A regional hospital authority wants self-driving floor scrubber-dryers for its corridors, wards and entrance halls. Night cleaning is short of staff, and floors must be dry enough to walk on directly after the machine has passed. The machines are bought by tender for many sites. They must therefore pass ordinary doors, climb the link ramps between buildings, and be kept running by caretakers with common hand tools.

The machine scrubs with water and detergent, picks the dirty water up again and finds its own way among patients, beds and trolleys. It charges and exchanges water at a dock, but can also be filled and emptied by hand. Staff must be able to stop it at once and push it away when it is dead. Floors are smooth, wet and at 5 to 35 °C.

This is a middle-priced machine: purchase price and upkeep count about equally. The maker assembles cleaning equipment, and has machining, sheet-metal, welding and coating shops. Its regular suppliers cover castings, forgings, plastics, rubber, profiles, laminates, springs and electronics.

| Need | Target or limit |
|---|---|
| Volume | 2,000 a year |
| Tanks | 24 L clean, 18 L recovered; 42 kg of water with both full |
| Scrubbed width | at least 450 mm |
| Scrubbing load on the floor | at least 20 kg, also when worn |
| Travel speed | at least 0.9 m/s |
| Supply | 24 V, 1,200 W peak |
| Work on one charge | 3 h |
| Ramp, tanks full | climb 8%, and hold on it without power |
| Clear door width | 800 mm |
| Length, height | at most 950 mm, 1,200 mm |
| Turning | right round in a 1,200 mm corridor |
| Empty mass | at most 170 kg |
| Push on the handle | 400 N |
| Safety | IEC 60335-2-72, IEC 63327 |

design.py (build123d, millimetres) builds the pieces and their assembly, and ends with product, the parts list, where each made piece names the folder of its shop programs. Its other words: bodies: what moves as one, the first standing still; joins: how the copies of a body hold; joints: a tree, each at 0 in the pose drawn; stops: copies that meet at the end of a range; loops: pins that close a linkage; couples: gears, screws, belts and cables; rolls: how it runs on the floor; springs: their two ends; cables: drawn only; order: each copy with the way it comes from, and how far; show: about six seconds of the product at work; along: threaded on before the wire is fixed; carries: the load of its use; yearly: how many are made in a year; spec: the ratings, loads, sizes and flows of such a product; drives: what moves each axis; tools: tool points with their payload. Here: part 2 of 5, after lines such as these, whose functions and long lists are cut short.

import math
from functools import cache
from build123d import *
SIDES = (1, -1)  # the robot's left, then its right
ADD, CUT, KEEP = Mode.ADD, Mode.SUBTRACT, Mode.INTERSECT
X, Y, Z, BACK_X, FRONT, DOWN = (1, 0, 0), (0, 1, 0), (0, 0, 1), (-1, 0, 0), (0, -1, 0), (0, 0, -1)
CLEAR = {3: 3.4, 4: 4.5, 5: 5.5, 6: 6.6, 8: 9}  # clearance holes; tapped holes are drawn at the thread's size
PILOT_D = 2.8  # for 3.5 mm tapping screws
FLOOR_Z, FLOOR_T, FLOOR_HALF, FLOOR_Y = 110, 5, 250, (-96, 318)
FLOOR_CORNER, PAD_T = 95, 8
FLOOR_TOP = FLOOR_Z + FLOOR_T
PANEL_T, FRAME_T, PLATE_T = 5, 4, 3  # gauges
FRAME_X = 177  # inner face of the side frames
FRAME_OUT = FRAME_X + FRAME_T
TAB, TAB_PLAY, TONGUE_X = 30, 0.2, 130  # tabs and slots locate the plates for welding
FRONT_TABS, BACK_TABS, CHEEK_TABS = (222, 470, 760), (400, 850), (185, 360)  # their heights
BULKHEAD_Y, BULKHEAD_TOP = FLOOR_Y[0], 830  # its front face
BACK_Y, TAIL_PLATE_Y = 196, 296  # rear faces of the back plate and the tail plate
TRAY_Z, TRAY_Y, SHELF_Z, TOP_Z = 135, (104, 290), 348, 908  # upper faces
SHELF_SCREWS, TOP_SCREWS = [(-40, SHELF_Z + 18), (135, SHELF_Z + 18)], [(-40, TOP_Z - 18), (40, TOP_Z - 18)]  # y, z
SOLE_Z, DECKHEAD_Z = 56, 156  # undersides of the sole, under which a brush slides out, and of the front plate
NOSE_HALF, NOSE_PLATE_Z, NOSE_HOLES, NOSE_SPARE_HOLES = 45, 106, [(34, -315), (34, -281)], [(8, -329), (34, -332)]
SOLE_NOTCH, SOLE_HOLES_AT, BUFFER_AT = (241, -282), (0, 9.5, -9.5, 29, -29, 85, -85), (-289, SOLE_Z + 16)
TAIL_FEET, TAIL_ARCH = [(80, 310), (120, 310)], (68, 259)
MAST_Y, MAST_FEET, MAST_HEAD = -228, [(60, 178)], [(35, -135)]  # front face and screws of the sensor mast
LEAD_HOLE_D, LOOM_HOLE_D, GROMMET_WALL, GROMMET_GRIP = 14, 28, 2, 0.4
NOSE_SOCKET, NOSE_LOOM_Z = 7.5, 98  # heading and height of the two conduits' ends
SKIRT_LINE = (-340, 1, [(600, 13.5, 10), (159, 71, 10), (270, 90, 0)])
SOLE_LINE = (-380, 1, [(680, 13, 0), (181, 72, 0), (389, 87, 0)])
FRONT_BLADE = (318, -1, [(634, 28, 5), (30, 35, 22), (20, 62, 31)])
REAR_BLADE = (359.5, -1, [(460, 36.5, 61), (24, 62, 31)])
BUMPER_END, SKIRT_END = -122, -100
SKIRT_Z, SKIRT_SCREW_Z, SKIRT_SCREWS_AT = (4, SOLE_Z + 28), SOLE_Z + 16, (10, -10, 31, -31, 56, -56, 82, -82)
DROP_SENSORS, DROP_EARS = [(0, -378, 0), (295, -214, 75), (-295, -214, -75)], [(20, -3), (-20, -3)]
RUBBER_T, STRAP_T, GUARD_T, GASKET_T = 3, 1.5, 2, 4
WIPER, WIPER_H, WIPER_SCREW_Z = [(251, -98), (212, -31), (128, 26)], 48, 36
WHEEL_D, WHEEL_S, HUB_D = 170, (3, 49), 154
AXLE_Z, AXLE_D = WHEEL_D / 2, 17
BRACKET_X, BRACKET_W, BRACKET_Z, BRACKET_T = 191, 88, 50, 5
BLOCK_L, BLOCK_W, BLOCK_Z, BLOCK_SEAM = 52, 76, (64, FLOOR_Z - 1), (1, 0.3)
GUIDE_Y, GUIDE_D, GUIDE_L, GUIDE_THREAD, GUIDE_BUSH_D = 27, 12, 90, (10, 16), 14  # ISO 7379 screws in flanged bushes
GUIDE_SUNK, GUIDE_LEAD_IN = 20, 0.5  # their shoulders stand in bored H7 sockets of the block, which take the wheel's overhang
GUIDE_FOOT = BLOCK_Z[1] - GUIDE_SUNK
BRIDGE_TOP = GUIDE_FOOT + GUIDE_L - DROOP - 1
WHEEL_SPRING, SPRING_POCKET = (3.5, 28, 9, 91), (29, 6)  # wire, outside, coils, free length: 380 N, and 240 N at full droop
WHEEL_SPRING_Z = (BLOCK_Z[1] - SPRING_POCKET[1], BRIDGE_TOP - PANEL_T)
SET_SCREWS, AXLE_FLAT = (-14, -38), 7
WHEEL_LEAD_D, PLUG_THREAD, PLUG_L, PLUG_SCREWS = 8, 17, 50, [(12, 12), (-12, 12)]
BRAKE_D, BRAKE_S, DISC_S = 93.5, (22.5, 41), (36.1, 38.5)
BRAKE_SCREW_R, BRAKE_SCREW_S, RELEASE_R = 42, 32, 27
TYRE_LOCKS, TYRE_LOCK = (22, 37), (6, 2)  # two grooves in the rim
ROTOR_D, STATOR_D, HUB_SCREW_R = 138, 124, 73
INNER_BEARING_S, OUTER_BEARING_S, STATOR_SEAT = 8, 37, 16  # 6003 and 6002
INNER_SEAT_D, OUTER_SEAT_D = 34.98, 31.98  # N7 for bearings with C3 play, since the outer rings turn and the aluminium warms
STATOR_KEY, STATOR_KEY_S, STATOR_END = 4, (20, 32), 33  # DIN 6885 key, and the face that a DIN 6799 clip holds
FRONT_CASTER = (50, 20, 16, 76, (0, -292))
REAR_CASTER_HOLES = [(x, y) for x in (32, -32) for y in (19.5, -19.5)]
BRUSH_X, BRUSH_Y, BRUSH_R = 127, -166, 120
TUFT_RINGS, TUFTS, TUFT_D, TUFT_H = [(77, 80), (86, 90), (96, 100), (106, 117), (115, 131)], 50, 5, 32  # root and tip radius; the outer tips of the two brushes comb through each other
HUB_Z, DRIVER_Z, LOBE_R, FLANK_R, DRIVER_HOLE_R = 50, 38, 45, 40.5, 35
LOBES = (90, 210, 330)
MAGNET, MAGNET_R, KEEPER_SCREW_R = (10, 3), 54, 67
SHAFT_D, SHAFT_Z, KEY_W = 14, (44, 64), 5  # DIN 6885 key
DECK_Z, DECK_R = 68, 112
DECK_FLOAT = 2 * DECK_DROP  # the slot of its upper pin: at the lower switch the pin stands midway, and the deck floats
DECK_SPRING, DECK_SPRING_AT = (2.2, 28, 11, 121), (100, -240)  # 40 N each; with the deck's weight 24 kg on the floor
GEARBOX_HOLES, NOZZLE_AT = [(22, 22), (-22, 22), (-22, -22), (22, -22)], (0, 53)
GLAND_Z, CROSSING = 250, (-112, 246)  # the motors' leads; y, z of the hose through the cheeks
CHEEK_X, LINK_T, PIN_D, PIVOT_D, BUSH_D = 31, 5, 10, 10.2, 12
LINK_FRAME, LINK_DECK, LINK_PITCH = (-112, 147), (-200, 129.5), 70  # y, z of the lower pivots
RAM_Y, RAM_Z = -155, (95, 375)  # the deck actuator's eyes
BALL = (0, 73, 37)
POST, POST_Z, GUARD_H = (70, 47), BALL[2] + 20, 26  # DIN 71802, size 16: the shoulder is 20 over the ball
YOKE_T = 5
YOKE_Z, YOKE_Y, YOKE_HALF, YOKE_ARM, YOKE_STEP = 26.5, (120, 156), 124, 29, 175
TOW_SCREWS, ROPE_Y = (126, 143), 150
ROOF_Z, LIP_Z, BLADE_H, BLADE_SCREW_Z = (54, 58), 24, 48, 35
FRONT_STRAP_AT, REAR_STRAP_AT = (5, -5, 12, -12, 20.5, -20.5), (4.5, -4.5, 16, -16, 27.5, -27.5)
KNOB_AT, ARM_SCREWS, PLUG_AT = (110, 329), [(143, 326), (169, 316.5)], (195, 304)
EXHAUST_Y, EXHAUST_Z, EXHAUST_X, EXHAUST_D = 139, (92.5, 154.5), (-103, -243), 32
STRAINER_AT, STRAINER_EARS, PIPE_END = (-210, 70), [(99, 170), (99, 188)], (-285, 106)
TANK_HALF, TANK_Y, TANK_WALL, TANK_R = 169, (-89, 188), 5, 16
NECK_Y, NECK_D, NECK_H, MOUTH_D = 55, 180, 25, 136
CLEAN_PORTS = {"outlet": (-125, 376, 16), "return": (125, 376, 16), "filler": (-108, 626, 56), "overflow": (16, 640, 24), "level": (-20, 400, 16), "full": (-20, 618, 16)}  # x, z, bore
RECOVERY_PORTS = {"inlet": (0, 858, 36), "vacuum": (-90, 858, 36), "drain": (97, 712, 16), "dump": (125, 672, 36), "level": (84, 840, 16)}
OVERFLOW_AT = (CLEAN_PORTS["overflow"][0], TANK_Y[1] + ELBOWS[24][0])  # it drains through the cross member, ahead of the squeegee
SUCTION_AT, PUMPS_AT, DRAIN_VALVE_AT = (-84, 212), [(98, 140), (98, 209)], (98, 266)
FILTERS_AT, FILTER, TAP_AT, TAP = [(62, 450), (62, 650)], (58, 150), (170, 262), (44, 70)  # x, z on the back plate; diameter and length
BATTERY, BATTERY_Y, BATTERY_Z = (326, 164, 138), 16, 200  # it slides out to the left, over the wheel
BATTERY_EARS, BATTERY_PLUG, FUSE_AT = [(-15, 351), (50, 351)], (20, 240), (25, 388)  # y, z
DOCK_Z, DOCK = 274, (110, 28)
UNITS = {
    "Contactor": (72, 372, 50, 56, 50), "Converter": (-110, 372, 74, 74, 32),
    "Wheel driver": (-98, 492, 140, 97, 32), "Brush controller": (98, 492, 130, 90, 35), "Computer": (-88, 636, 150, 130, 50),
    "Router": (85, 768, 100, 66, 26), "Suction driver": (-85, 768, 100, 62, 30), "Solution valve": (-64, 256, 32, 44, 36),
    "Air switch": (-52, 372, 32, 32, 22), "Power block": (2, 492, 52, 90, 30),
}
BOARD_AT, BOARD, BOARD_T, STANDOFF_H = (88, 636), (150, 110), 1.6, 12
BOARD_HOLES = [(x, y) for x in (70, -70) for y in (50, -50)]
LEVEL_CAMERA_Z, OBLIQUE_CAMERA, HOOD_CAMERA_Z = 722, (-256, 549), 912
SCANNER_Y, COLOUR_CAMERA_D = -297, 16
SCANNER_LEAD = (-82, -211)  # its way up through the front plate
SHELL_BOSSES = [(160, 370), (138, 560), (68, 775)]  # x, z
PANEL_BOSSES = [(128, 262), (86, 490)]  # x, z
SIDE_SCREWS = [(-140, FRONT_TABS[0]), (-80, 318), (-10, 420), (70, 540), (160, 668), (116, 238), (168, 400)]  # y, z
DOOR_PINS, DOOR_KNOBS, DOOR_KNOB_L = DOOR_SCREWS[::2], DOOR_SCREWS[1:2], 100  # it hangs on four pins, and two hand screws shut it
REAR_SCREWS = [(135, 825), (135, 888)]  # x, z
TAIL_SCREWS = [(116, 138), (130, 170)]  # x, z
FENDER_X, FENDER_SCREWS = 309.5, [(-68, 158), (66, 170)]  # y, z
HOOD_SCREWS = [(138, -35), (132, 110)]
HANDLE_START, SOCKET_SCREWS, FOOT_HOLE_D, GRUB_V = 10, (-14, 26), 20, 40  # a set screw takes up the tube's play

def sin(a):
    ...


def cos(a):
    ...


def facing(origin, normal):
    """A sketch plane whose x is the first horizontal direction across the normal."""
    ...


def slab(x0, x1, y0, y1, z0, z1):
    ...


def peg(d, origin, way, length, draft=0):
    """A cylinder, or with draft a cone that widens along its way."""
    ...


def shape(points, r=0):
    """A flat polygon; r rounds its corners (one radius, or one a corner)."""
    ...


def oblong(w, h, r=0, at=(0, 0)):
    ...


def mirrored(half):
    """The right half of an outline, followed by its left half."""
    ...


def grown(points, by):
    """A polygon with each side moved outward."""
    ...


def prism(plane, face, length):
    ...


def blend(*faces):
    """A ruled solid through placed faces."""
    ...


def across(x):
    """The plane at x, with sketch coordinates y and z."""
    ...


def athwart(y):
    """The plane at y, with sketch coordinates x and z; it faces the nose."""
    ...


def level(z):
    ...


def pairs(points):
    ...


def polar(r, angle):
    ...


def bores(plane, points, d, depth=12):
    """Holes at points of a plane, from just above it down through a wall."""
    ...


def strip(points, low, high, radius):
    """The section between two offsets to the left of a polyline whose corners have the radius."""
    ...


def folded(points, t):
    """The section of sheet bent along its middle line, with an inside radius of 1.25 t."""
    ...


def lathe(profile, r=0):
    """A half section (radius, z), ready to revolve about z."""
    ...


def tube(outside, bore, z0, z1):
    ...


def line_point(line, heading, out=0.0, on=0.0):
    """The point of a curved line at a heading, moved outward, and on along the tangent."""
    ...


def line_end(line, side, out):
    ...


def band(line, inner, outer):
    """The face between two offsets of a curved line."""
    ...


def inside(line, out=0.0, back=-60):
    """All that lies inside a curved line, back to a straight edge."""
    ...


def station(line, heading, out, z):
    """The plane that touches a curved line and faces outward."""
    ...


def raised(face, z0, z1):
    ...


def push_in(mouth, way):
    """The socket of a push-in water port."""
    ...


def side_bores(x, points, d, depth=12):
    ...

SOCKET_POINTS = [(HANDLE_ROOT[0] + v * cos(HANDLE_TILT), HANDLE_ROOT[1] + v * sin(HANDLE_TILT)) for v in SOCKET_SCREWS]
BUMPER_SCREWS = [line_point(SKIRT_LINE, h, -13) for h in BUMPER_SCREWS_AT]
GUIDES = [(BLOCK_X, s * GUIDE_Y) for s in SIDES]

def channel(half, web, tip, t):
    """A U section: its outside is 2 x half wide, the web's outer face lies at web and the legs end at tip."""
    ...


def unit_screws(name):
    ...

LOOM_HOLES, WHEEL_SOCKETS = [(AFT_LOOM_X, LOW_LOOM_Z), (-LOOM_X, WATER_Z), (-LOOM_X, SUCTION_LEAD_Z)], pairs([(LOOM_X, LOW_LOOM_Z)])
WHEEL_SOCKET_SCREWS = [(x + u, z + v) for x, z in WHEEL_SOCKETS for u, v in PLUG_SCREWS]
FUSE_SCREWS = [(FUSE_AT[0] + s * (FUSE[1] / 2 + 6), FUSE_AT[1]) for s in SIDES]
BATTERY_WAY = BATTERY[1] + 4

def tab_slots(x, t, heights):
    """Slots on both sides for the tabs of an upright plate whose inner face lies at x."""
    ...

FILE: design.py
def make_bulkhead():
    """. The electronics hang on its front, and the tanks stand behind it."""
    t, y = FRAME_T, BULKHEAD_Y
    wing = line_end(SKIRT_LINE, 1, t)[0] + 2
    face = athwart(y)
    with BuildPart() as p:
        extrude(face * shape(mirrored([(wing, FLOOR_TOP), (wing, DECKHEAD_Z + FRAME_T), (FRAME_OUT + 8, 168), (FRAME_OUT + 8, BULKHEAD_TOP - 14), (0, BULKHEAD_TOP - 14)]), [0, 0, 12, 0, 0, 0, 12, 0, 0]), t, Y)
        extrude(across(-60) * folded([(y + t / 2, BULKHEAD_TOP - 30), (y + t / 2, BULKHEAD_TOP - t / 2), (y - 55, BULKHEAD_TOP - t / 2)], t), 120, X)
        add([slab(x - TAB / 2, x + TAB / 2, y, y + t, FLOOR_Z, FLOOR_TOP) for x in (TONGUE_X, -TONGUE_X)])
        add([prism(face.offset(-t), slot, t) for slot in tab_slots(FRAME_X, t, FRONT_TABS) + tab_slots(CHEEK_X - LINK_T, LINK_T, CHEEK_TABS)], mode=CUT)
        add([*bores(face, WHEEL_SOCKETS, PLUG_THREAD + 0.5, 5), *bores(face, WHEEL_SOCKET_SCREWS, 4, 5)], mode=CUT)
        add([*bores(face, LOOM_HOLES, LOOM_HOLE_D, 5), *bores(face, [at for name in UNITS for at in unit_screws(name)], 4, 5)], mode=CUT)
        add(bores(face, [(BOARD_AT[0] + u, BOARD_AT[1] + v) for u, v in BOARD_HOLES], 4.2, 5), mode=CUT)
        add(bores(level(BULKHEAD_TOP), pairs(MAST_HEAD), 4), mode=CUT)
    return p.part


def make_side_frame():
    """. Both sides are cut alike; the lowest tab runs on through the bulkhead and takes a cover screw."""
    front, back, sill = BULKHEAD_Y + FRAME_T, BACK_Y - FRAME_T, BATTERY_Z - PLATE_T
    lug = SIDE_SCREWS[0][0] - 12
    with BuildPart() as p:
        with BuildSketch(Plane.YZ):
            add(shape([(front, FLOOR_TOP), (-18, FLOOR_TOP), (-18, 145), (18, 145), (18, FLOOR_TOP), (back, FLOOR_TOP), (back, TOP_Z), (front + 30, TOP_Z), (front, BULKHEAD_TOP)], [0, 0, 8, 8, 0, 0, 0, 8, 0]))
            add([oblong(2 * FRAME_T, TAB, 0, (y, z)) for y, heights in ((front, FRONT_TABS[1:]), (back, BACK_TABS)) for z in heights])
            add(oblong(front - lug, TAB, [8, 0, 0, 8], ((front + lug) / 2, FRONT_TABS[0])))
            add(oblong(BATTERY_WAY, BATTERY[2] + 5, 3, (BATTERY_Y, sill + (BATTERY[2] + 5) / 2)), mode=CUT)
            add(oblong(TAB + TAB_PLAY, PANEL_T + TAB_PLAY, 0, (0, BRIDGE_TOP - PANEL_T / 2)), mode=CUT)
            add([oblong(34, 45, 10, (-67, 162)), oblong(56, 40, 15, (140, 285))], mode=CUT)  # to the wheel's plug, and for tubes and leads
            add([oblong(100, 170, 20, (-5, 550)), oblong(66, 170, 20, (128, 530)), oblong(180, 120, 20, (35, 740))], mode=CUT)
            with Locations((EXHAUST_Y, EXHAUST_Z[1])):
                Circle(22, mode=CUT)
            for points, d in ((SIDE_SCREWS + STRAINER_EARS + BATTERY_EARS, 5), (FUSE_SCREWS, 4), (SOCKET_POINTS, CLEAR[6]), (SHELF_SCREWS + TOP_SCREWS, CLEAR[5])):
                with Locations(*points):
                    Circle(d / 2, mode=CUT)
        extrude(amount=FRAME_T)
    return p.part


def make_handle_pad():
    """. It gives the handle's screws their length of thread."""
    with BuildPart() as p:
        with BuildSketch(Plane.YZ):
            with Locations((sum(SOCKET_SCREWS) / 2, 0)):
                SlotCenterToCenter(SOCKET_SCREWS[1] - SOCKET_SCREWS[0], 30)
            with Locations(*((v, 0) for v in SOCKET_SCREWS)):
                Circle(6 / 2, mode=CUT)
        extrude(amount=PAD_T)
    return p.part


def make_battery_tray():
    """. Its flanges guide the battery, and its ends lie on the sills of the side frames."""
    low = BATTERY_Z - PLATE_T
    with BuildPart() as p:
        extrude(across(-FRAME_X) * Pos(BATTERY_Y, 0) * channel(BATTERY_WAY / 2 + PLATE_T, low, low + 22, PLATE_T), 2 * FRAME_X, X)
        extrude(level(low) * oblong(2 * FRAME_OUT, BATTERY_WAY - 10, 0, (0, BATTERY_Y)), PLATE_T, Z)
    return p.part


PIN_HOLE_D = 6  # ISO 2338 m6 pins in reamed holes
FILTER_CLIPS = [(x, z + s * 45) for x, z in FILTERS_AT for s in SIDES]


def make_back_plate():
    """. A leg on the left holds the dump hose's tap."""
    with BuildPart() as p:
        with BuildSketch(athwart(BACK_Y)):
            add(oblong(2 * FRAME_OUT, TOP_Z - SHELF_Z, [3, 0, 3, 3], (0, (TOP_Z + SHELF_Z) / 2)))
            add(oblong(24, SHELF_Z - TAP_AT[1] + 14, [3, 3, 0, 0], (FRAME_OUT - 12, (SHELF_Z + TAP_AT[1] - 14) / 2)))
            add(tab_slots(FRAME_X, FRAME_T, BACK_TABS), mode=CUT)
            add([oblong(130, 130, 20, (-45, 505)), oblong(150, 100, 20, (-30, 750)), oblong(56, 140, 20, (125, 550))], mode=CUT)
            for x, z, d in [*CLEAN_PORTS.values(), *RECOVERY_PORTS.values()]:
                with Locations((x, z)):
                    Circle(d / 2 + 9, mode=CUT)
            with Locations(*pairs(DOOR_KNOBS + REAR_SCREWS), *FILTER_CLIPS, TAP_AT):
                Circle(5 / 2, mode=CUT)
            with Locations(*pairs(DOOR_PINS[1:])):
                Circle(PIN_HOLE_D / 2, mode=CUT)
        extrude(amount=FRAME_T)
    return p.part


DOCK_SCREWS = [(s * (DOCK[0] / 2 + 8), DOCK_Z) for s in SIDES]


def make_tail_plate():
    """. The suction hose swings in its arch. It is screwed to the floor plate; with it off, pumps, valve and suction unit come out to the rear."""
    t, face, (inner, arch), outer, knee = FRAME_T, athwart(TAIL_PLATE_Y), TAIL_ARCH, 144, FLOOR_TOP + 14
    foot = folded([(TAIL_PLATE_Y - t / 2, knee + 1), (TAIL_PLATE_Y - t / 2, FLOOR_TOP + t / 2), (FLOOR_Y[1], FLOOR_TOP + t / 2)], t)
    with BuildPart() as p:
        extrude(face * shape(mirrored([(inner, arch), (inner, knee), (outer, knee), (outer, 190), (132, 240), (80, 292)]), [20, 0, 0, 10, 10, 10, 10, 10, 10, 0, 0, 20]), t, FRONT)
        add([prism(across(x), foot, outer - inner) for x in (inner, -outer)])
        with BuildSketch(face):
            for points, d in ((pairs(TAIL_SCREWS) + DOCK_SCREWS, 5), (pairs(DOOR_PINS[:1]), PIN_HOLE_D)):
                with Locations(*points):
                    Circle(d / 2)
            with Locations((0, DOCK_Z)):
                SlotOverall(100, 18)
        extrude(amount=t, mode=CUT)
        add(bores(level(FLOOR_TOP + t), pairs(TAIL_FEET), CLEAR[5], 5), mode=CUT)
    return p.part


SUCTION_FEET = [tuple(a + b for a, b in zip(SUCTION_AT, polar(82, angle))) for angle in (48, 132, 300)]
PUMP_FEET = [(x + s * 42, y + s * 26) for x, y in PUMPS_AT for s in SIDES]
VALVE_FEET = [(DRAIN_VALVE_AT[0] + s * 32, DRAIN_VALVE_AT[1]) for s in SIDES]
WINCH_FEET = [(0, ROPE_Y + s * 30) for s in SIDES]
TRAY_SCREWS = SUCTION_FEET + PUMP_FEET + VALVE_FEET + WINCH_FEET


def make_tray():
    """. Pumps and suction unit stand on it, clear of the wet floor plate."""
    face = level(TRAY_Z)
    with BuildPart() as p:
        extrude(athwart(TRAY_Y[1]) * channel(162, TRAY_Z, FLOOR_TOP, FRAME_T), TRAY_Y[1] - TRAY_Y[0], FRONT)
        add([*bores(face, TRAY_SCREWS, 5, 5), *bores(face, [(0, ROPE_Y)], 18, 5), *bores(face, [OVERFLOW_AT], LOOM_HOLE_D, 5)], mode=CUT)
    return p.part


def make_splash_wall():
    with BuildPart() as p:
        with BuildSketch(Plane.YZ):
            front = BULKHEAD_Y + FRAME_T
            add(shape([(front, FLOOR_TOP), (84, FLOOR_TOP), (84, 184), (-45, 184), (front, DECKHEAD_Z + FRAME_T)], [0, 0, 14, 30, 0]))
            with Locations(*FENDER_SCREWS):
                Circle(5 / 2, mode=CUT)
        extrude(amount=PANEL_T)
    return p.part


def lengthened(line, y, more=()):
    """A nose line that runs on straight to y."""
    apex, way, arcs = line
    r, end, _ = arcs[-1]
    return apex, way, [*arcs[:-1], (r, end, y - line_end(line, 1, 0)[1]), *more]


def skirt_bores(d):
    return [hole for h in SKIRT_SCREWS_AT for hole in bores(station(SKIRT_LINE, h, FRAME_T, SKIRT_SCREW_Z), [(0, 0)], d)]


NOSE_SOCKETS = [station(SKIRT_LINE, s * NOSE_SOCKET, FRAME_T, NOSE_LOOM_Z) for s in SIDES]


def make_carrier():
    """The rolled band behind the bumper; the skirt hangs inside it."""
    with BuildPart() as p:
        add(raised(band(lengthened(SKIRT_LINE, BULKHEAD_Y), 0, FRAME_T), SOLE_Z + FRAME_T, DECKHEAD_Z))
        add([*skirt_bores(4), *(hole for plane in NOSE_SOCKETS for hole in bores(plane, [(0, 0)], 16))], mode=CUT)
    return p.part


def drop_place(x, y, heading):
    return Pos(x, y, SOLE_Z) * Rot(0, 0, heading)


DROP_LEADS = [tuple((drop_place(*at) * Pos(0, 6)).position)[:2] for at in DROP_SENSORS]


def make_sole():
    with BuildPart() as p:
        with BuildSketch(level(SOLE_Z)):
            add(inside(SOLE_LINE, 0, BUMPER_END))
            add([Pos(x, y) * Rot(0, 0, h) * oblong(52, 20, 4, (0, 1)) for x, y, h in DROP_SENSORS])
            add(inside(SKIRT_LINE, 0.2), mode=CUT)
            for s in SIDES:
                add(shape([(s * SOLE_NOTCH[0], SOLE_NOTCH[1]), (s * 275, SOLE_NOTCH[1]), (s * SOLE_NOTCH[0], -325)]), mode=CUT)
                for first, last in ((1.5, 12.5), (17, 43)):  # drain slots
                    SlotArc(Edge.make_three_point_arc(*(line_point(SKIRT_LINE, s * h, 15) for h in (first, (first + last) / 2, last))), 4.5, mode=CUT)
            with Locations(*((Pos(x, y) * Rot(0, 0, h) * Pos(u, v)).position for x, y, h in DROP_SENSORS for u, v in DROP_EARS)):
                Circle(4 / 2, mode=CUT)
            add([Pos(x, y) * Rot(0, 0, h) * oblong(22, 30, [0, 0, 10.5, 10.5], (0, -1)) for x, y, h in DROP_SENSORS], mode=CUT)
            with Locations(*(line_point(SKIRT_LINE, h, 7.5) for h in SOLE_HOLES_AT)):
                Circle(2.5 / 2, mode=CUT)
        extrude(amount=FRAME_T)
    return p.part


def make_buffer_lug():
    """It stands beside the sole's notch."""
    y, z = BUFFER_AT
    low = SOLE_Z + FRAME_T
    with BuildPart() as p:
        with BuildSketch(Plane.YZ):
            add(oblong(20, z + 9 - low, [0, 0, 5, 5], (y, (z + 9 + low) / 2)))
            with Locations(BUFFER_AT):
                Circle(5 / 2, mode=CUT)
        extrude(amount=FRAME_T)
    return p.part


def make_bumper_buffer():
    """It backs the bumper's corner in a hard knock."""
    with BuildPart() as p:
        revolve(lathe([(0, -FRAME_T - 1), (2.5, -FRAME_T - 1), (2.5, 0), (5, 0), (5, 7), (7, 7), (7, 12), (0, 12)], [0] * 6 + [3, 0]), Axis.Z)
    return p.part


def make_front_plate():
    """It is the splash floor of the electronics bay: only links, motors, tubes and leads pass it."""
    with BuildPart() as p:
        with BuildSketch(level(DECKHEAD_Z)):
            add(inside(SKIRT_LINE, FRAME_T, BULKHEAD_Y))
            add([oblong(86, 130, 5, (0, -153)), oblong(86, 66, 5, (0, SCANNER_Y))], mode=CUT)  # for the deck's links and the scanner
            for s in SIDES:
                with Locations((s * BRUSH_X, BRUSH_Y + 1.5)):
                    SlotOverall(100, 94, rotation=90, mode=CUT)
                add([oblong(20, 26, 4, (s * (BRUSH_X + 45), BRUSH_Y + 1.5)), oblong(16, 20, 4, (s * BRUSH_X, BRUSH_Y + NOZZLE_AT[1])), oblong(20, 36, 9, (s * 60, -198))], mode=CUT)
            for points, d in ((BUMPER_SCREWS, 4), (pairs([DECK_SPRING_AT]), 6), ([SCANNER_LEAD], 12)):
                with Locations(*points):
                    Circle(d / 2, mode=CUT)
        extrude(amount=FRAME_T)
    return p.part


def make_slot_wall():
    """Closes the scanner's slot behind the scanner."""
    with BuildPart() as p:
        extrude(level(DECKHEAD_Z + FRAME_T) * folded(mirrored([(250, -108), (178, MAST_Y + 1.5 * FRAME_T)]), FRAME_T), 35, Z)
        add(bores(athwart(MAST_Y + FRAME_T), pairs(MAST_FEET), 4), mode=CUT)
    return p.part


def make_nose_plate():
    with BuildPart() as p:
        with BuildSketch(level(NOSE_PLATE_Z)):
            add(inside(SKIRT_LINE))
            add(oblong(2 * NOSE_HALF, 120, 4, (0, -315)), mode=KEEP)
            with Locations(*pairs(NOSE_HOLES + NOSE_SPARE_HOLES)):
                Circle(CLEAR[4] / 2, mode=CUT)
        extrude(amount=FRAME_T)
    return p.part


def make_nose_gusset():
    """. Two of them hang the nose plate, and the front caster's load, from the front plate."""
    with BuildPart() as p:
        extrude(Plane.YZ * oblong(78, DECKHEAD_Z - NOSE_PLATE_Z, 1, (-298.5, (DECKHEAD_Z + NOSE_PLATE_Z) / 2)), FRAME_T, X)
    return p.part


def make_nose_rib():
    """. Two of them, in line with the side frames, carry the nose."""
    with BuildPart() as p:
        extrude(Plane.YZ * shape([(BULKHEAD_Y, FLOOR_TOP), (BULKHEAD_Y, DECKHEAD_Z), (-305, DECKHEAD_Z), (-305, DECKHEAD_Z - 20)]), FRAME_T, X)
    return p.part


def make_caster_bracket():
    with BuildPart() as p:
        extrude(athwart(31) * channel(22, FRONT_CASTER[3], NOSE_PLATE_Z, FRAME_T), 63, FRONT)
        add([*bores(level(FRONT_CASTER[3] + FRAME_T), [(0, 0)], CLEAR[8]), *bores(level(FRONT_CASTER[3] + FRAME_T), [(0, -22)], 4)], mode=CUT)
    return p.part


FRAME_PINS = [(LINK_FRAME[0], LINK_FRAME[1] + k * LINK_PITCH) for k in (0, 1)] + [(RAM_Y, RAM_Z[1])]
DECK_PINS = [(LINK_DECK[0], LINK_DECK[1] + k * LINK_PITCH) for k in (0, 1)] + [(RAM_Y, RAM_Z[0])]


def make_cheek():
    """. Two of them carry the deck's links and its actuator."""
    y, z = BULKHEAD_Y, RAM_Z[1]
    with BuildPart() as p:
        with BuildSketch(Plane.YZ):
            add(shape([(y, 122), (y, z + DECK_FLOAT + 18), (RAM_Y - 17, z + DECK_FLOAT + 18), (RAM_Y - 17, z - 18), (y - 32, 290), (y - 32, 122)], [0, 0, 14, 20, 40, 12]))
            add([oblong(2 * FRAME_T, TAB, 0, (y, height)) for height in CHEEK_TABS])
            with Locations(*FRAME_PINS[:2]):
                Circle(PIVOT_D / 2, mode=CUT)
            with Locations((RAM_Y, z + DECK_FLOAT / 2)):
                SlotOverall(DECK_FLOAT + PIN_D, PIN_D + 0.4, rotation=90, mode=CUT)
            with Locations(CROSSING):
                Circle(LEAD_HOLE_D / 2, mode=CUT)
        extrude(amount=LINK_T)
    return p.part


def wiper_stations(out, z):
    """Planes at the wiper's three screws, facing the brush."""
    a, b, c = (Vector(*point, z) for point in WIPER)
    return [Plane(p + (q - p) * f + (n := Vector(Z).cross(q - p).normalized()) * out, x_dir=Z, z_dir=n) for p, q, f in ((a, b, 0.3), (b, c, 0.3), (b, c, 0.8))]


def wiper_layer(low, high, height, rows, d):
    """A layer of the wiper about z = 0, so that it serves on both sides."""
    with BuildPart() as p:
        extrude(level(-height / 2) * strip(WIPER, low, high, 12), height, Z)
        add([hole for z in rows for plane in wiper_stations(high, z) for hole in bores(plane, [(0, 0)], d)], mode=CUT)
    return p.part


def make_wiper_holder():
    return wiper_layer(-RUBBER_T / 2 - FRAME_T, -RUBBER_T / 2, 2 * (BRACKET_Z - WIPER_SCREW_Z), [0], 4)


def make_wiper():
    return wiper_layer(-RUBBER_T / 2, RUBBER_T / 2, WIPER_H, [s * (WIPER_SCREW_Z - WIPER_H / 2) for s in SIDES], CLEAR[4])


def make_wiper_strap():
    return wiper_layer(RUBBER_T / 2, RUBBER_T / 2 + STRAP_T, 18, [0], CLEAR[4])


def make_skirt():
    with BuildPart() as p:
        add(raised(band(lengthened(SKIRT_LINE, SKIRT_END - 9, [(9, 180, 16)]), -RUBBER_T, 0), *SKIRT_Z))
        add(skirt_bores(CLEAR[4]), mode=CUT)
    return p.part


def make_skirt_strap():
    with BuildPart() as p:
        add(raised(band(lengthened(SKIRT_LINE, SKIRT_END - 12), -RUBBER_T - STRAP_T, -RUBBER_T), SKIRT_SCREW_Z - 9, SKIRT_SCREW_Z + 9))
        add(skirt_bores(CLEAR[4]), mode=CUT)
    return p.part


# ================================================================ screwed frame pieces
def cross_plate(web, tip, front, screws):
    """A plate between the side frames, with both edges folded."""
    with BuildPart() as p:
        back = BACK_Y - FRAME_T - 1
        extrude(athwart(back) * channel(FRAME_X - 0.4, web, tip, FRAME_T), back - front, FRONT)
        add(side_bores(FRAME_X, screws, 5, 7), mode=CUT)
    return p.part


def make_shelf():
    with BuildPart() as p:
        add(cross_plate(SHELF_Z - FRAME_T, SHELF_Z + 27, TANK_Y[0], SHELF_SCREWS))
    return p.part


def make_top_plate():
    with BuildPart() as p:
        add(cross_plate(TOP_Z, TOP_Z - 27, -62, TOP_SCREWS))
        add([*bores(level(TOP_Z), [(0, NECK_Y)], NECK_D + 20, 6), *bores(level(TOP_Z), pairs(HOOD_SCREWS), 5, 6)], mode=CUT)
    return p.part


OBLIQUE_PLANE = facing((0, OBLIQUE_CAMERA[0] + 17, OBLIQUE_CAMERA[1] + 29), (0, -cos(45), -sin(45)))  # the back of the oblique camera
CAMERA_SCREWS = [(22.5, 0), (-22.5, 0)]
SPEAKER_Z, SPEAKER_SCREWS = 645, [(36, 0), (-36, 0)]


def make_mast():
    t, face = FRAME_T, athwart(MAST_Y)
    middle = OBLIQUE_PLANE.offset(-t / 2).origin
    knee = middle.Z - (MAST_Y + t / 2 - middle.Y)
    with BuildPart() as p:
        extrude(face * shape(mirrored([(36, 200), (36, 166), (80, 166), (80, 204), (145, 235), (171, 370), (149, 570), (80, 785), (52, 815)])), t, Y)
        extrude(across(-45) * folded([(MAST_Y + t / 2, 800), (MAST_Y + t / 2, BULKHEAD_TOP + t / 2), (MAST_HEAD[0][1] + 14, BULKHEAD_TOP + t / 2)], t), 90, X)
        add([prism(face.offset(-5), oblong(w, h, 6, (0, z)), 10) for w, h, z in ((200, 170, 360), (104, 50, knee + 17), (50, 24, 688))], mode=CUT)
        extrude(across(-40) * folded([(MAST_Y + t / 2, knee - 20), (MAST_Y + t / 2, knee), (middle.Y - 9, middle.Z + 9)], t), 80, X)  # the oblique camera's tab
        add([*bores(face, pairs(SHELL_BOSSES + PANEL_BOSSES), CLEAR[5], 5), *bores(face, pairs(MAST_FEET), CLEAR[4], 5), *bores(level(BULKHEAD_TOP + t), pairs(MAST_HEAD), CLEAR[4], 5)], mode=CUT)
        add([*bores(face, [(x, LEVEL_CAMERA_Z) for x, _ in CAMERA_SCREWS], CLEAR[3], 5), *bores(OBLIQUE_PLANE, CAMERA_SCREWS, CLEAR[3], 5)], mode=CUT)
        add(bores(face, [(x, SPEAKER_Z) for x, _ in SPEAKER_SCREWS], 4, 5), mode=CUT)
    return p.part


# ================================================================ hub drives; z runs outward along the axle, -x is up
BLOCK_NOSE, BLOCK_SHOULDER = 8, 13  # the step at both ends of the block
BLOCK_SECTION = mirrored([(BLOCK_L / 2 - u, s * (BLOCK_W / 2 - v)) for s in (-1, 1) for u, v in [(0, BLOCK_SHOULDER), (BLOCK_NOSE, BLOCK_SHOULDER), (BLOCK_NOSE, 0)][::s]])
BLOCK_TAPS, BLOCK_TAP_DEPTH, BLOCK_TAP_DRILL = [(0, y) for _, y in GUIDES], GUIDE_THREAD[1] + 3, (8.5, 2.5)  # the core hole, and how far it runs past the thread


def make_axle_block():
    """It slides up and down in the wheel bracket, on two guide screws."""
    (low, high), (seam, deep) = BLOCK_Z, BLOCK_SEAM
    with BuildPart() as p:
        extrude(level(low) * shape(BLOCK_SECTION), high - low, Z)
        add([peg(AXLE_D, (-BLOCK_L / 2, 0, AXLE_Z), X, BLOCK_L), slab(-seam / 2, seam / 2, -BLOCK_W, BLOCK_W, low, low + deep)], mode=CUT)
        add([cut for x, y in BLOCK_TAPS for cut in (peg(GUIDE_D, (x, y, high), DOWN, GUIDE_SUNK), peg(GUIDE_D, (x, y, high - GUIDE_LEAD_IN), Z, GUIDE_LEAD_IN, 45))], mode=CUT)
        add([peg(d, (x, y, GUIDE_FOOT), DOWN, BLOCK_TAP_DEPTH + more) for x, y in BLOCK_TAPS for d, more in ((GUIDE_THREAD[0], 0), BLOCK_TAP_DRILL)], mode=CUT)
        add([peg(SPRING_POCKET[0], (0, 0, high), DOWN, SPRING_POCKET[1]), *(peg(8, (BLOCK_L / 2 + s, 0, AXLE_Z), Y, BLOCK_W) for s in SET_SCREWS)], mode=CUT)
    return p.part


def make_guide_bush():
    """Its flange lies on z = 0 and is the block's stop."""
    r, bore = GUIDE_BUSH_D / 2 + 0.04, GUIDE_D / 2 + 0.03
    with BuildPart() as p:
        revolve(lathe([(bore, -PANEL_T), (r - 0.4, -PANEL_T), (r, 0.6 - PANEL_T), (r, 0), (10, 0), (10, 1), (bore, 1)]), Axis.Z)
    return p.part


def make_spring(wire, outside, length):
    with BuildPart() as p:
        revolve(tube(outside, outside - 2 * wire, 0, length), Axis.Z)
    return p.part


def make_wheel_spring():
    return make_spring(*WHEEL_SPRING[:2], WHEEL_SPRING_Z[1] - WHEEL_SPRING_Z[0])


def make_spring_peg():
    """A stud buffer that centres a spring's end."""
    with BuildPart() as p:
        revolve(lathe([(0, -6), (2.4, -6), (3, -5.4), (3, 0), (10, 0), (10, 13), (8, 15), (0, 15)]), Axis.Z)
    return p.part


AXLE_ENDS, AXLE_BORE, AXLE_BORE_END, LEAD_SEAL = (-BLOCK_L, 45.5), WHEEL_LEAD_D + 1, 30, (12, 6)
KEYSEAT_DEPTH, CLIP_GROOVE = 2.5, (12, 1.35)
LEAD_SLOT, LEAD_SLOT_W, FLAT_ENDS = (18, 30), 7, (SET_SCREWS[1] - 7, SET_SCREWS[0] + 7)
# Half sections (radius, s). The shank slides in the block; the collar carries the seal; bearings and stator are pressed on.
AXLE_SHANK = [(AXLE_D / 2 - 0.7, AXLE_ENDS[0]), (AXLE_D / 2 - 0.02, AXLE_ENDS[0] + 0.7), (AXLE_D / 2 - 0.02, 0), (10, 0)]
AXLE_SEATS = [(10, INNER_BEARING_S - 0.8), (9.5, INNER_BEARING_S), (AXLE_D / 2, INNER_BEARING_S), (AXLE_D / 2, INNER_BEARING_S + 9.5), (STATOR_SEAT / 2 + 0.015, INNER_BEARING_S + 10),
              (STATOR_SEAT / 2 + 0.015, OUTER_BEARING_S), (7.5, OUTER_BEARING_S), (7.5, AXLE_ENDS[1] - 0.7), (6.8, AXLE_ENDS[1])]


def make_axle():
    low, high = AXLE_ENDS
    with BuildPart() as p:
        revolve(lathe([(0, low), *AXLE_SHANK, *AXLE_SEATS, (0, high)]), Axis.Z)
        add([slab(-10, 10, AXLE_FLAT, 12, *FLAT_ENDS), peg(AXLE_BORE, (0, 0, low), Z, AXLE_BORE_END - low), peg(LEAD_SEAL[0], (0, 0, low), Z, LEAD_SEAL[1])], mode=CUT)
        with BuildSketch(across(-1)):
            with Locations((0, sum(LEAD_SLOT) / 2)):
                SlotOverall(LEAD_SLOT[1] - LEAD_SLOT[0], LEAD_SLOT_W, rotation=90)
        extrude(amount=-12, mode=CUT)
        add(stator_key_form(6), mode=CUT)
        revolve(tube(20, CLIP_GROOVE[0], STATOR_END, STATOR_END + CLIP_GROOVE[1]), Axis.Z, mode=CUT)
    return p.part


def stator_key_form(height):
    first, last = STATOR_KEY_S
    with BuildSketch(mode=Mode.PRIVATE) as outline:
        SlotOverall(last - first, STATOR_KEY)
    return prism(Plane((0, STATOR_SEAT / 2 - KEYSEAT_DEPTH, (first + last) / 2), x_dir=Z, z_dir=Y), outline.face(), height)

def make_stator_key():
    with BuildPart() as p:
        add(stator_key_form(STATOR_KEY))
    return p.part


HUB_SCREWS, HUB_TAP_DEPTH = [polar(HUB_SCREW_R, 60 * k) for k in range(6)], 9
HUB_JOINT_S, ROTOR_S = 8, (14, 34)
HUB_INSIDE = [(ROTOR_D / 2 + 0.5, HUB_JOINT_S), (ROTOR_D / 2, HUB_JOINT_S + 0.5), (ROTOR_D / 2, ROTOR_S[1]), (ROTOR_D / 2 - 3, ROTOR_S[1])]
HUB_FLOOR, HUB_FLOOR_R = [(ROTOR_D / 2 - 3.5, BRAKE_S[1] + 1), (20.4, BRAKE_S[1] + 1), (20, OUTER_BEARING_S)], [3, 1.5, 0]  # as cast
BRAKE_SCREWS, RELEASE_SCREWS = ([polar(r, a) for a in LOBES] for r in (BRAKE_SCREW_R, RELEASE_R))
HUB_SEAT = [(16.5, OUTER_BEARING_S), (OUTER_SEAT_D / 2, OUTER_BEARING_S + 0.5), (OUTER_SEAT_D / 2, OUTER_BEARING_S + 9), (13, OUTER_BEARING_S + 9), (13, OUTER_BEARING_S + 9.5)]
COVER_SPIGOT = [(ROTOR_D / 2 - 0.03, HUB_JOINT_S), (ROTOR_D / 2 - 0.03, 10.5), (ROTOR_D / 2 - 0.5, 11), (23, 11), (23, INNER_BEARING_S + 9.5), (22.5, INNER_BEARING_S + 10)]
COVER_SEAT = [(18, INNER_BEARING_S + 10), (INNER_SEAT_D / 2, INNER_BEARING_S + 9.5), (INNER_SEAT_D / 2, INNER_BEARING_S), (15, INNER_BEARING_S), (15, WHEEL_S[0])]
COVER_D = HUB_D - 0.4


def tyre_locks():
    return [Solid.revolve(tube(HUB_D, HUB_D - 2 * TYRE_LOCK[1], s, s + TYRE_LOCK[0]), 360, Axis.Z) for s in TYRE_LOCKS]


def make_wheel_hub():
    """The rim is grooved, knurled and primed for the tyre."""
    r, face = HUB_D / 2, WHEEL_S[1]
    rim = [(0, face), (r - 1, face), (r, face - 1), (r, HUB_JOINT_S), *HUB_INSIDE]
    with BuildPart() as p:
        revolve(lathe([*rim, *HUB_FLOOR, *HUB_SEAT, (0, HUB_SEAT[-1][1])], [0] * len(rim) + HUB_FLOOR_R), Axis.Z)
        add([peg(d, (x, y, HUB_JOINT_S), Z, HUB_TAP_DEPTH + more) for x, y in HUB_SCREWS for d, more in ((4, 0), (3.3, 2))], mode=CUT)
        add([*tyre_locks(), *bores(level(face), RELEASE_SCREWS, 5)], mode=CUT)
    return p.part


def make_hub_cover():
    with BuildPart() as p:
        revolve(lathe([(COVER_D / 2, WHEEL_S[0]), (COVER_D / 2, HUB_JOINT_S), *COVER_SPIGOT, *COVER_SEAT]), Axis.Z)
        add(bores(level(HUB_JOINT_S), HUB_SCREWS, CLEAR[4]), mode=CUT)
    return p.part


def make_tyre():
    with BuildPart() as p:
        revolve(lathe([(HUB_D / 2, WHEEL_S[0]), (WHEEL_D / 2, WHEEL_S[0]), (WHEEL_D / 2, WHEEL_S[1]), (HUB_D / 2, WHEEL_S[1])], [0, 5, 5, 0]), Axis.Z)
        add(tyre_locks())
    return p.part


def make_ring(outside, bore, z0, z1):
    """Bearing rings, bushes, seals, spacers and the like."""
    with BuildPart() as p:
        revolve(tube(outside, bore, z0, z1), Axis.Z)
    return p.part


STATOR_WEB, STATOR_BOSS_S = 19, 14


def make_wheel_stator():
    """27 wound teeth on a dished carrier, which takes the brake."""
    r, web, dish = STATOR_SEAT / 2, STATOR_WEB, BRAKE_S[0]
    with BuildPart() as p:
        revolve(lathe([(r, 18), (11, 18), (11, web), (48, web), (48, 12), (58, 12), (58, 15), (STATOR_D / 2, 15), (STATOR_D / 2, 33), (58, 33), (58, 36), (48, 36), (48, dish), (13, dish), (13, STATOR_END), (r, STATOR_END)]), Axis.Z)
        add([peg(9, (x, y, STATOR_BOSS_S), Z, web - STATOR_BOSS_S) for x, y in BRAKE_SCREWS])
        add([*(Rot(0, 0, k * 360 / 27) * slab(56, 63, -1.2, 1.2, 10, 42) for k in range(27)), *bores(level(dish), BRAKE_SCREWS, 4)], mode=CUT)
        add([slab(-38, 0, -LEAD_SLOT_W / 2, LEAD_SLOT_W / 2, 17, 28), slab(-STATOR_KEY / 2, STATOR_KEY / 2, 0, r + 1.8, 17, 34)], mode=CUT)
    return p.part


def make_brake_magnet():
    """Coil, springs, armature and end plate: without current they clamp the disc."""
    r, (low, high), (near, far) = BRAKE_D / 2, BRAKE_S, DISC_S
    with BuildPart() as p:
        revolve(lathe([(18, low), (r, low), (r, high), (32, high), (32, far + 0.1), (38, far + 0.1), (38, near - 0.1), (18, near - 0.1)]), Axis.Z)
        add([peg(d, (x, y, s), Z, high - s) for x, y in BRAKE_SCREWS for d, s in ((CLEAR[4], low), (7.6, BRAKE_SCREW_S))], mode=CUT)
    return p.part


def make_brake_disc():
    """It floats on the tips of three screws in the hub's face."""
    near, far = DISC_S
    with BuildPart() as p:
        revolve(lathe([(22.5, near), (37.5, near), (37.5, far), (31.5, far), (31.5, BRAKE_S[1]), (22.5, BRAKE_S[1])]), Axis.Z)
        add(bores(level(BRAKE_S[1]), RELEASE_SCREWS, 5.3), mode=CUT)
    return p.part


def make_wheel_socket():
    """Keyed, angled socket for the wheel's lead."""
    with BuildPart() as p:
        extrude(oblong(34, 30, 4, (0, 3)), 2, Z)
        add([peg(20, (0, 0, 0), Z, 22), peg(12, (0, 0, 13), Y, 18), peg(PLUG_THREAD, (0, 0, 0), DOWN, 16)])
        add(bores(level(2), PLUG_SCREWS, CLEAR[4], 3), mode=CUT)
    return p.part


def make_wheel_plug():
    with BuildPart() as p:
        revolve(lathe([(PLUG_THREAD / 2, -6), (10.5, -6), (10.5, -22), (9.5, -22), (9.5, 6 - PLUG_L), (7, -PLUG_L), (0, -PLUG_L), (0, -16), (PLUG_THREAD / 2, -16)]), Axis.Z)
    return p.part


def make_encoder_head():
    with BuildPart() as p:
        add(slab(32, 41, -9, 9, 12, STATOR_WEB))
    return p.part


# ================================================================ casters, about their swivel at floor level
def make_caster_mount(height, head_d, stem=0):
    """The swivel's fixed race: on a threaded stem, or on a four-hole plate."""
    with BuildPart() as p:
        add([peg(head_d, (0, 0, height - 6), Z, 6), peg(10, (0, 0, height - 9), Z, 3), peg(14, (0, 0, height - 10.5), Z, 1.5)])
        if stem:
            add(peg(8, (0, 0, height), Z, stem))
        else:
            extrude(level(height - 2.5) * oblong(82, 57, 6), 2.5, Z)
            add(bores(level(height), REAR_CASTER_HOLES, CLEAR[6]), mode=CUT)
    return p.part


def make_caster_fork(d, w, trail, height, head_d):
    top, leg = height - 6.2, w / 2 + 1.5
    with BuildPart() as p:
        add([peg(head_d, (0, 0, top - 2.6), Z, 2.6), slab(-leg - 2, leg + 2, -head_d / 3, head_d / 3, top - 2.6, top)])
        for x in (leg, -leg - 2):
            extrude(across(x) * shape([(-head_d / 3, top), (trail - 6, d / 2 - 7), (trail + 9, d / 2 - 7), (head_d / 3, top)], [0, 5, 5, 0]), 2, X)
        add(peg(6, (-leg - 3.5, trail, d / 2), X, 2 * leg + 7))
        add([peg(9, (s * (leg - 1.3), trail, d / 2), (s, 0, 0), 1.3) for s in SIDES])
        add(peg(10.2, (0, 0, top - 4), Z, 5), mode=CUT)
    return p.part


def make_caster_wheel(d, w):
    with BuildPart() as p:
        half = [(3.05, w / 2), (6, w / 2), (7, w / 2 - 2), (d / 2 - 7, w / 2 - 2), (d / 2 - 6, w / 2), (d / 2, w / 2)]
        revolve(lathe(half + [(r, -z) for r, z in half[::-1]], [0] * 5 + [3, 3] + [0] * 5), Axis.Z)
    return p.part


# ================================================================ brush deck
def make_deck_plate():
    with BuildPart() as p:
        with BuildSketch(level(DECK_Z)) as plan:
            with Locations((BRUSH_X, 0), (-BRUSH_X, 0)):
                Circle(DECK_R)
            add(oblong(2 * BRUSH_X, 122, 0, (0, -3)))
            fillet(plan.vertices().filter_by(lambda v: abs(v.X) < 60), 10)
            for s in SIDES:
                for points, d in (([(0, 0)], 40.4), (GEARBOX_HOLES, CLEAR[5]), ([NOZZLE_AT], 12.5)):
                    with Locations(*((s * BRUSH_X + x, y) for x, y in points)):
                        Circle(d / 2, mode=CUT)
            with Locations(*pairs([(DECK_SPRING_AT[0], DECK_SPRING_AT[1] - BRUSH_Y)])):
                Circle(6 / 2, mode=CUT)
        extrude(amount=FRAME_T)
    return p.part


DECK_TOP = DECK_Z + FRAME_T


def make_deck_spring():
    return make_spring(*DECK_SPRING[:2], DECKHEAD_Z - DECK_TOP)


def make_deck_lug():
    """. Two of them stand on the deck plate and take the links and the actuator."""
    y, top = LINK_DECK[0], LINK_DECK[1] + LINK_PITCH + 14
    with BuildPart() as p:
        with BuildSketch(Plane.YZ):
            add(shape([(y - 14, DECK_TOP), (RAM_Y + 18, DECK_TOP), (RAM_Y + 18, RAM_Z[0] + 14), (y + 16, top), (y - 14, top)], [0, 0, 10, 10, 12]))
            with Locations(*DECK_PINS):
                Circle(PIVOT_D / 2, mode=CUT)
        extrude(amount=LINK_T)
    return p.part


LINK_L = math.dist(LINK_FRAME, LINK_DECK)
LINK_DROOP = math.degrees(math.atan2(LINK_FRAME[1] - LINK_DECK[1], LINK_FRAME[0] - LINK_DECK[0]))


def make_link():
    with BuildPart() as p:
        with BuildSketch():
            with Locations((LINK_L / 2, 0)):
                SlotCenterToCenter(LINK_L, 26)
            with Locations((0, 0), (LINK_L, 0)):
                Circle(BUSH_D / 2, mode=CUT)
        extrude(amount=LINK_T)
    return p.part


PIN_GRIP = CHEEK_X + LINK_T + 0.8


def make_clevis_pin(grip):
    """Headed pin with a groove for a DIN 6799 clip; the head bears at z = grip."""
    r = PIN_D / 2 - 0.03
    with BuildPart() as p:
        revolve(lathe([(0, grip + 3), (7, grip + 3), (7.5, grip + 2.5), (7.5, grip), (r, grip), (r, -grip), (4, -grip), (4, -grip - 1.05), (r, -grip - 1.05), (r, -grip - 3), (r - 0.8, -grip - 3.8), (0, -grip - 3.8)]), Axis.Z)
    return p.part


def make_e_clip(groove, outside, t):
    """DIN 6799."""
    r, gap = groove / 2, 0.41 * groove
    with BuildPart() as p:
        with BuildSketch():
            Circle(outside / 2)
            Circle(r, mode=CUT)
            add(shape([(0, gap), (0.75 * r, gap), (outside, 1.3 * r), (outside, -1.3 * r), (0.75 * r, -gap), (0, -gap)]), mode=CUT)
        extrude(amount=t)
    return p.part


def make_ram_case():
    """The deck actuator, hanging from its upper eye."""
    with BuildPart() as p:
        add([peg(22, (-8, 0, 0), X, 16), slab(-8, 8, -11, 11, -22, 0), prism(level(-56), oblong(42, 78, 16, (0, -19)), 36)])
        add([peg(30, (0, 0, -56), DOWN, 165), peg(36, (0, -38, -56), DOWN, 76)])
        add([peg(PIN_D + 0.05, (-9, 0, 0), X, 18), peg(20.1, (0, 0, -70), DOWN, 170)], mode=CUT)
    return p.part


def make_ram_rod():
    with BuildPart() as p:
        add([peg(20, (0, 0, 14), Z, 150), peg(22, (-8, 0, 0), X, 16), slab(-8, 8, -6, 6, 0, 15)])
        add(peg(PIN_D + 0.05, (-9, 0, 0), X, 18), mode=CUT)
    return p.part


def make_brush_motor():
    """Motor and 11:1 planetary gearbox, with the two output bearings and the lip seal."""
    z = DECK_TOP
    with BuildPart() as p:
        revolve(lathe([(10.05, DECK_Z), (20, DECK_Z), (20, z), (40, z), (40, z + 58), (44, z + 58), (44, z + 66), (42, z + 66), (42, z + 176), (44, z + 176), (44, z + 192), (38, z + 198), (0, z + 198), (0, z + 44), (30.2, z + 44), (30.2, z + 29.8), (10.05, z + 29.8)]), Axis.Z)
        add([peg(5, (x, y, z), Z, 12) for x, y in GEARBOX_HOLES], mode=CUT)
        add(peg(14, (40, 0, GLAND_Z), X, 12))
    return p.part


def make_brush_shaft():
    (low, high), z = SHAFT_Z, DECK_TOP
    with BuildPart() as p:
        revolve(lathe([(3, low + 0.5), (SHAFT_D / 2 - 0.5, low + 0.5), (SHAFT_D / 2 - 0.01, low + 1), (SHAFT_D / 2 - 0.01, high), (10, high), (10, z + 30), (30, z + 30), (30, z + 43.8), (0, z + 43.8), (0, low + 18), (3, low + 18)]), Axis.Z)
        add(slab(4, 9, -KEY_W / 2, KEY_W / 2, low + 3, high - 2), mode=CUT)
    return p.part


def make_key():
    with BuildPart() as p:
        add(slab(4, 4 + KEY_W, -KEY_W / 2, KEY_W / 2, SHAFT_Z[0] + 3, SHAFT_Z[1] - 2))
    return p.part


DRIVER_HOLES = [polar(DRIVER_HOLE_R, a) for a in LOBES]
MAGNETS = [polar(MAGNET_R, a + 60) for a in LOBES]
KEEPER_SCREWS = [polar(KEEPER_SCREW_R, a) for a in LOBES]
KEYWAY_TO = 9.3


def water_slot(angle, more, z):
    """One of the four curved slots, grown by its draft."""
    inner, outer, half = 15.5 - more, 22.5 + more, 25 + 3 * more
    return Pos(0, 0, z) * Face(Wire([*(Edge.make_three_point_arc(*(polar(r, angle + k * half) for k in (-1, 0, 1))) for r in (inner, outer)), *(Edge.make_line(polar(inner, angle + s * half), polar(outer, angle + s * half)) for s in SIDES)]))


def cast_brush_hub(bore=10):
    low, high = SHAFT_Z
    with BuildPart() as p:
        revolve(lathe([(bore / 2, low), (26, low), (26.4, HUB_Z), (62, HUB_Z), (61.7, HUB_Z + 5), (28, HUB_Z + 5), (27.6, HUB_Z + 7), (24, HUB_Z + 7), (23.2, low + 3.5), (13.5, low + 3.5), (12.5, high), (bore / 2 + 0.8, high)]), Axis.Z)
        add([blend(water_slot(90 * k, -0.1, low - 1), water_slot(90 * k, 0.3, low + 4.5)) for k in range(4)], mode=CUT)
        add([peg(MAGNET[0] + 0.2, (x, y, HUB_Z + MAGNET[1]), DOWN, MAGNET[1], 1) for x, y in MAGNETS], mode=CUT)
    return p.part


def make_brush_hub():
    with BuildPart() as p:
        add(cast_brush_hub())
        add([peg(SHAFT_D, (0, 0, 40), Z, 30), slab(0, KEYWAY_TO, -KEY_W / 2, KEY_W / 2, 40, 70)], mode=CUT)
        add(bores(level(HUB_Z + 5), DRIVER_HOLES, 4), mode=CUT)
    return p.part


def lobed(more, z):
    """The rounded triangle by which the brush is driven."""
    corner = 2 * (LOBE_R - FLANK_R)
    ends = [[Vector(polar(corner, a)) + Vector(polar(LOBE_R - corner + more, a + k)) for k in (-60, 0, 60)] for a in LOBES]
    return Pos(0, 0, z) * Face(Wire([*(Edge.make_three_point_arc(*e) for e in ends), *(Edge.make_line(a[2], b[0]) for a, b in zip(ends, ends[1:] + ends[:1]))]))


def make_brush_driver():
    with BuildPart() as p:
        add(blend(lobed(-2, DRIVER_Z), lobed(-0.2, DRIVER_Z + 2), lobed(0, HUB_Z)))
        add(blend(lobed(-3.2, DRIVER_Z + 3), lobed(-2.8, HUB_Z + 1)), mode=CUT)
        add([peg(60, (0, 0, DRIVER_Z + 1), Z, HUB_Z - DRIVER_Z - 1, -1), *(peg(16.4, (x, y, DRIVER_Z + 2.5), Z, HUB_Z - DRIVER_Z - 2.5, -1) for x, y in DRIVER_HOLES)])
        add(peg(54, (0, 0, DRIVER_Z), Z, HUB_Z - DRIVER_Z, -1), mode=CUT)
        add([hole for x, y in DRIVER_HOLES for hole in (peg(7.8, (x, y, HUB_Z - 4), DOWN, 9, 1), peg(CLEAR[4], (x, y, HUB_Z), DOWN, 5, 1))], mode=CUT)
    return p.part


KEEPER_Z = HUB_Z - STRAP_T


def make_brush_block():
    z, top = TUFT_H + 3, KEEPER_Z
    with BuildPart() as p:
        revolve(lathe([(0, z + 1), (69, z + 1), (70, z), (BRUSH_R, z), (BRUSH_R - 0.4, top), (BRUSH_R - 3.2, top), (BRUSH_R - 3.6, z + 4), (0, z + 4)]), Axis.Z)
        add([blend(lobed(4, z + 3), lobed(3.5, top)), *(peg(8.4, (x, y, z + 3), Z, top - z - 3, -1) for x, y in KEEPER_SCREWS)])
        add([Rot(0, 0, 30 * k + 15) * prism(across(47), shape([(-1.3, z + 3), (1.3, z + 3), (1.05, top), (-1.05, top)]), BRUSH_R - 49) for k in range(12)])  # ribs
        add([blend(lobed(3.6, z), lobed(0.5, z + 5), lobed(0.3, top + 1)), *(peg(PILOT_D, (x, y, top), DOWN, 10, -0.5) for x, y in KEEPER_SCREWS)], mode=CUT)
    return p.part


def make_keeper():
    """The steel ring that the hub's magnets hold."""
    with BuildPart() as p:
        with BuildSketch(level(KEEPER_Z)):
            Circle(73)
            Circle(LOBE_R + 1.5, mode=CUT)
            with Locations(*KEEPER_SCREWS):
                Circle(3.9 / 2, mode=CUT)
        extrude(amount=STRAP_T)
    return p.part


def make_tufts():
    """Five rings of tufts fused into a thin carrier."""
    row = [Solid.extrude(Pos(tip, 0, 0) * Face(Wire.make_circle(TUFT_D / 2)), (root - tip, 0, TUFT_H)) for root, tip in TUFT_RINGS]
    with BuildPart() as p:
        revolve(tube(2 * BRUSH_R - 2, 144, TUFT_H, TUFT_H + 3), Axis.Z)
        add([Rot(0, 0, 360 * k / TUFTS) * tuft for k in range(TUFTS) for tuft in row])
    return p.part


def make_nozzle():
    """Bulkhead elbow."""
    z, reach = DECK_Z - 6, NOZZLE_AT[1] - 19
    with BuildPart() as p:
        add([peg(17, (0, 0, DECK_Z), DOWN, 10), peg(12, (0, 0, DECK_Z), Z, 12), peg(11.5, (0, 0, DECK_Z + 12), Z, 12), peg(7, (0, 0, z), FRONT, reach)])
        add([peg(5, (0, 0, z - 2.5), Z, 40), push_in((0, 0, DECK_Z + 24), DOWN), peg(4, (0, 0, z), FRONT, reach)], mode=CUT)
    return p.part


# ================================================================ squeegee
def make_ball_stud():
    """DIN 71802 angle joint, size 16, about the ball's centre."""
    seat = POST_Z - BALL[2]
    with BuildPart() as p:
        Sphere(8)
        add([peg(9, (0, 0, 0), Z, seat - 4), peg(10, (0, 0, seat), Z, 20)])
        extrude(level(seat - 6) * hexagon(13), 6, Z)
    return p.part


SOCKET_END = 35


def make_ball_socket():
    with BuildPart() as p:
        Sphere(11)
        add([peg(13, (0, 0, 0), Y, SOCKET_END), peg(17, (0, SOCKET_END - 7, 0), Y, 7)])
        Sphere(8.05, mode=CUT)
        add([peg(11, (0, 0, 4), Z, 10, 30), peg(10, (0, SOCKET_END, 0), FRONT, 20)], mode=CUT)
    return p.part


TOW_START, TOW_SHOULDER, TOW_END, TOW_D = BALL[1] + 21, YOKE_Y[0] - 4, 156, 16
TOW_THREAD, RELIEF, RELIEF_D = 10, 2.65, 7.8
TOW_FLAT, TOW_FLAT_START, ROPE_HOLE = BALL[2] - YOKE_Z - YOKE_T, TOW_SHOULDER + 3, (4, ROPE_Y + 1.5)


def make_tow_pin():
    """About its own axis z, which runs aft from the ball; x is up."""
    r, thread, flat = TOW_D / 2, TOW_THREAD / 2, TOW_FLAT
    with BuildPart() as p:
        revolve(lathe([(0, TOW_START), (thread - 1, TOW_START), (thread, TOW_START + 1), (thread, TOW_SHOULDER - RELIEF), (RELIEF_D / 2, TOW_SHOULDER - RELIEF), (RELIEF_D / 2, TOW_SHOULDER), (r, TOW_SHOULDER), (r, TOW_END), (0, TOW_END)]), Axis.Z)
        add([slab(s * flat, s * 10, -10, 10, TOW_FLAT_START, TOW_END) for s in SIDES], mode=CUT)
        add([*(peg(CLEAR[5], (-10, 0, y), X, 20) for y in TOW_SCREWS), peg(ROPE_HOLE[0], (-10, 0, ROPE_HOLE[1]), X, 20)], mode=CUT)  # the tapped hole takes the lift rope's eye
    return p.part


EYE_Z = 9


def make_rope_eye():
    with BuildPart() as p:
        add([peg(ROPE_HOLE[0], (0, 0, 0), DOWN, 8), peg(8, (0, 0, 0), Z, 3.5), peg(14, (0, -1.5, EYE_Z), Y, 3)])
        add(peg(8, (0, -5, EYE_Z), Y, 10), mode=CUT)
    return p.part


def make_yoke():
    t, (front, back), inner = YOKE_T, YOKE_Y, YOKE_HALF - YOKE_ARM
    plan = mirrored([(93, front), (YOKE_HALF, front + 31), (YOKE_HALF, 343), (88, 343), (56, 322), (56, 283), (inner, 283), (inner, back)])
    with BuildPart() as p:
        extrude(across(-130) * folded([(front - 5, YOKE_Z + t / 2), (YOKE_STEP, YOKE_Z + t / 2), (YOKE_STEP, ROOF_Z[1] + t / 2), (350, ROOF_Z[1] + t / 2)], t), 260, X)
        radii = [0, 0, 4, 8, 8, 12, 4, 4]
        add(raised(shape(plan, radii + radii[::-1]), 0, 100), mode=KEEP)
        add(bores(level(YOKE_Z + t), [(0, y) for y in TOW_SCREWS], 5), mode=CUT)
        with BuildSketch(level(ROOF_Z[1])):  # the knobs' slots open to the rear: a squeegee that snags breaks away
            with Locations(*pairs([(KNOB_AT[0], KNOB_AT[1] + 15)])):
                SlotCenterToCenter(30, CLEAR[8], rotation=90)
        extrude(amount=t, mode=CUT)
    return p.part


def crescent(inset, z, half=288):
    """The room between the two blades, made smaller by an inset."""
    (y1, _, ((r1, *_), *_)), (y2, _, ((r2, *_), *_)) = FRONT_BLADE, REAR_BLADE
    arcs = [(y1 - r1, r1 + RUBBER_T / 2 + inset), (y2 - r2, r2 - RUBBER_T / 2 - inset)]
    points = [[(x, centre + math.sqrt(r * r - x * x)) for x in (-half, 0, half)] for centre, r in arcs]
    return Pos(0, 0, z) * Face(Wire([*(Edge.make_three_point_arc(*row) for row in points), *(Edge.make_line(points[0][k], points[1][k]) for k in (0, 2))]))


def strap_stations(line, headings, side):
    """Planes at a blade's screws, on the strap's outer face."""
    planes = [station(line, h, side * (RUBBER_T / 2 + STRAP_T), BLADE_SCREW_Z) for h in headings]
    return [Plane(plane.origin, x_dir=Z, z_dir=plane.z_dir * side) for plane in planes]


FRONT_STATIONS, REAR_STATIONS = strap_stations(FRONT_BLADE, FRONT_STRAP_AT, -1), strap_stations(REAR_BLADE, REAR_STRAP_AT, 1)
HUMP_TOP, PORT_TOP, STRAP_HOLE, GATE_PAD, ROLLER_THREAD = 80, 98, 14.5, (32, 3), 11


def taper(outline, z0, z1, by):
    """A prism with draft; its outline is that of its top."""
    return blend(level(z0) * shape(grown(outline, -by)), level(z1) * shape(outline))
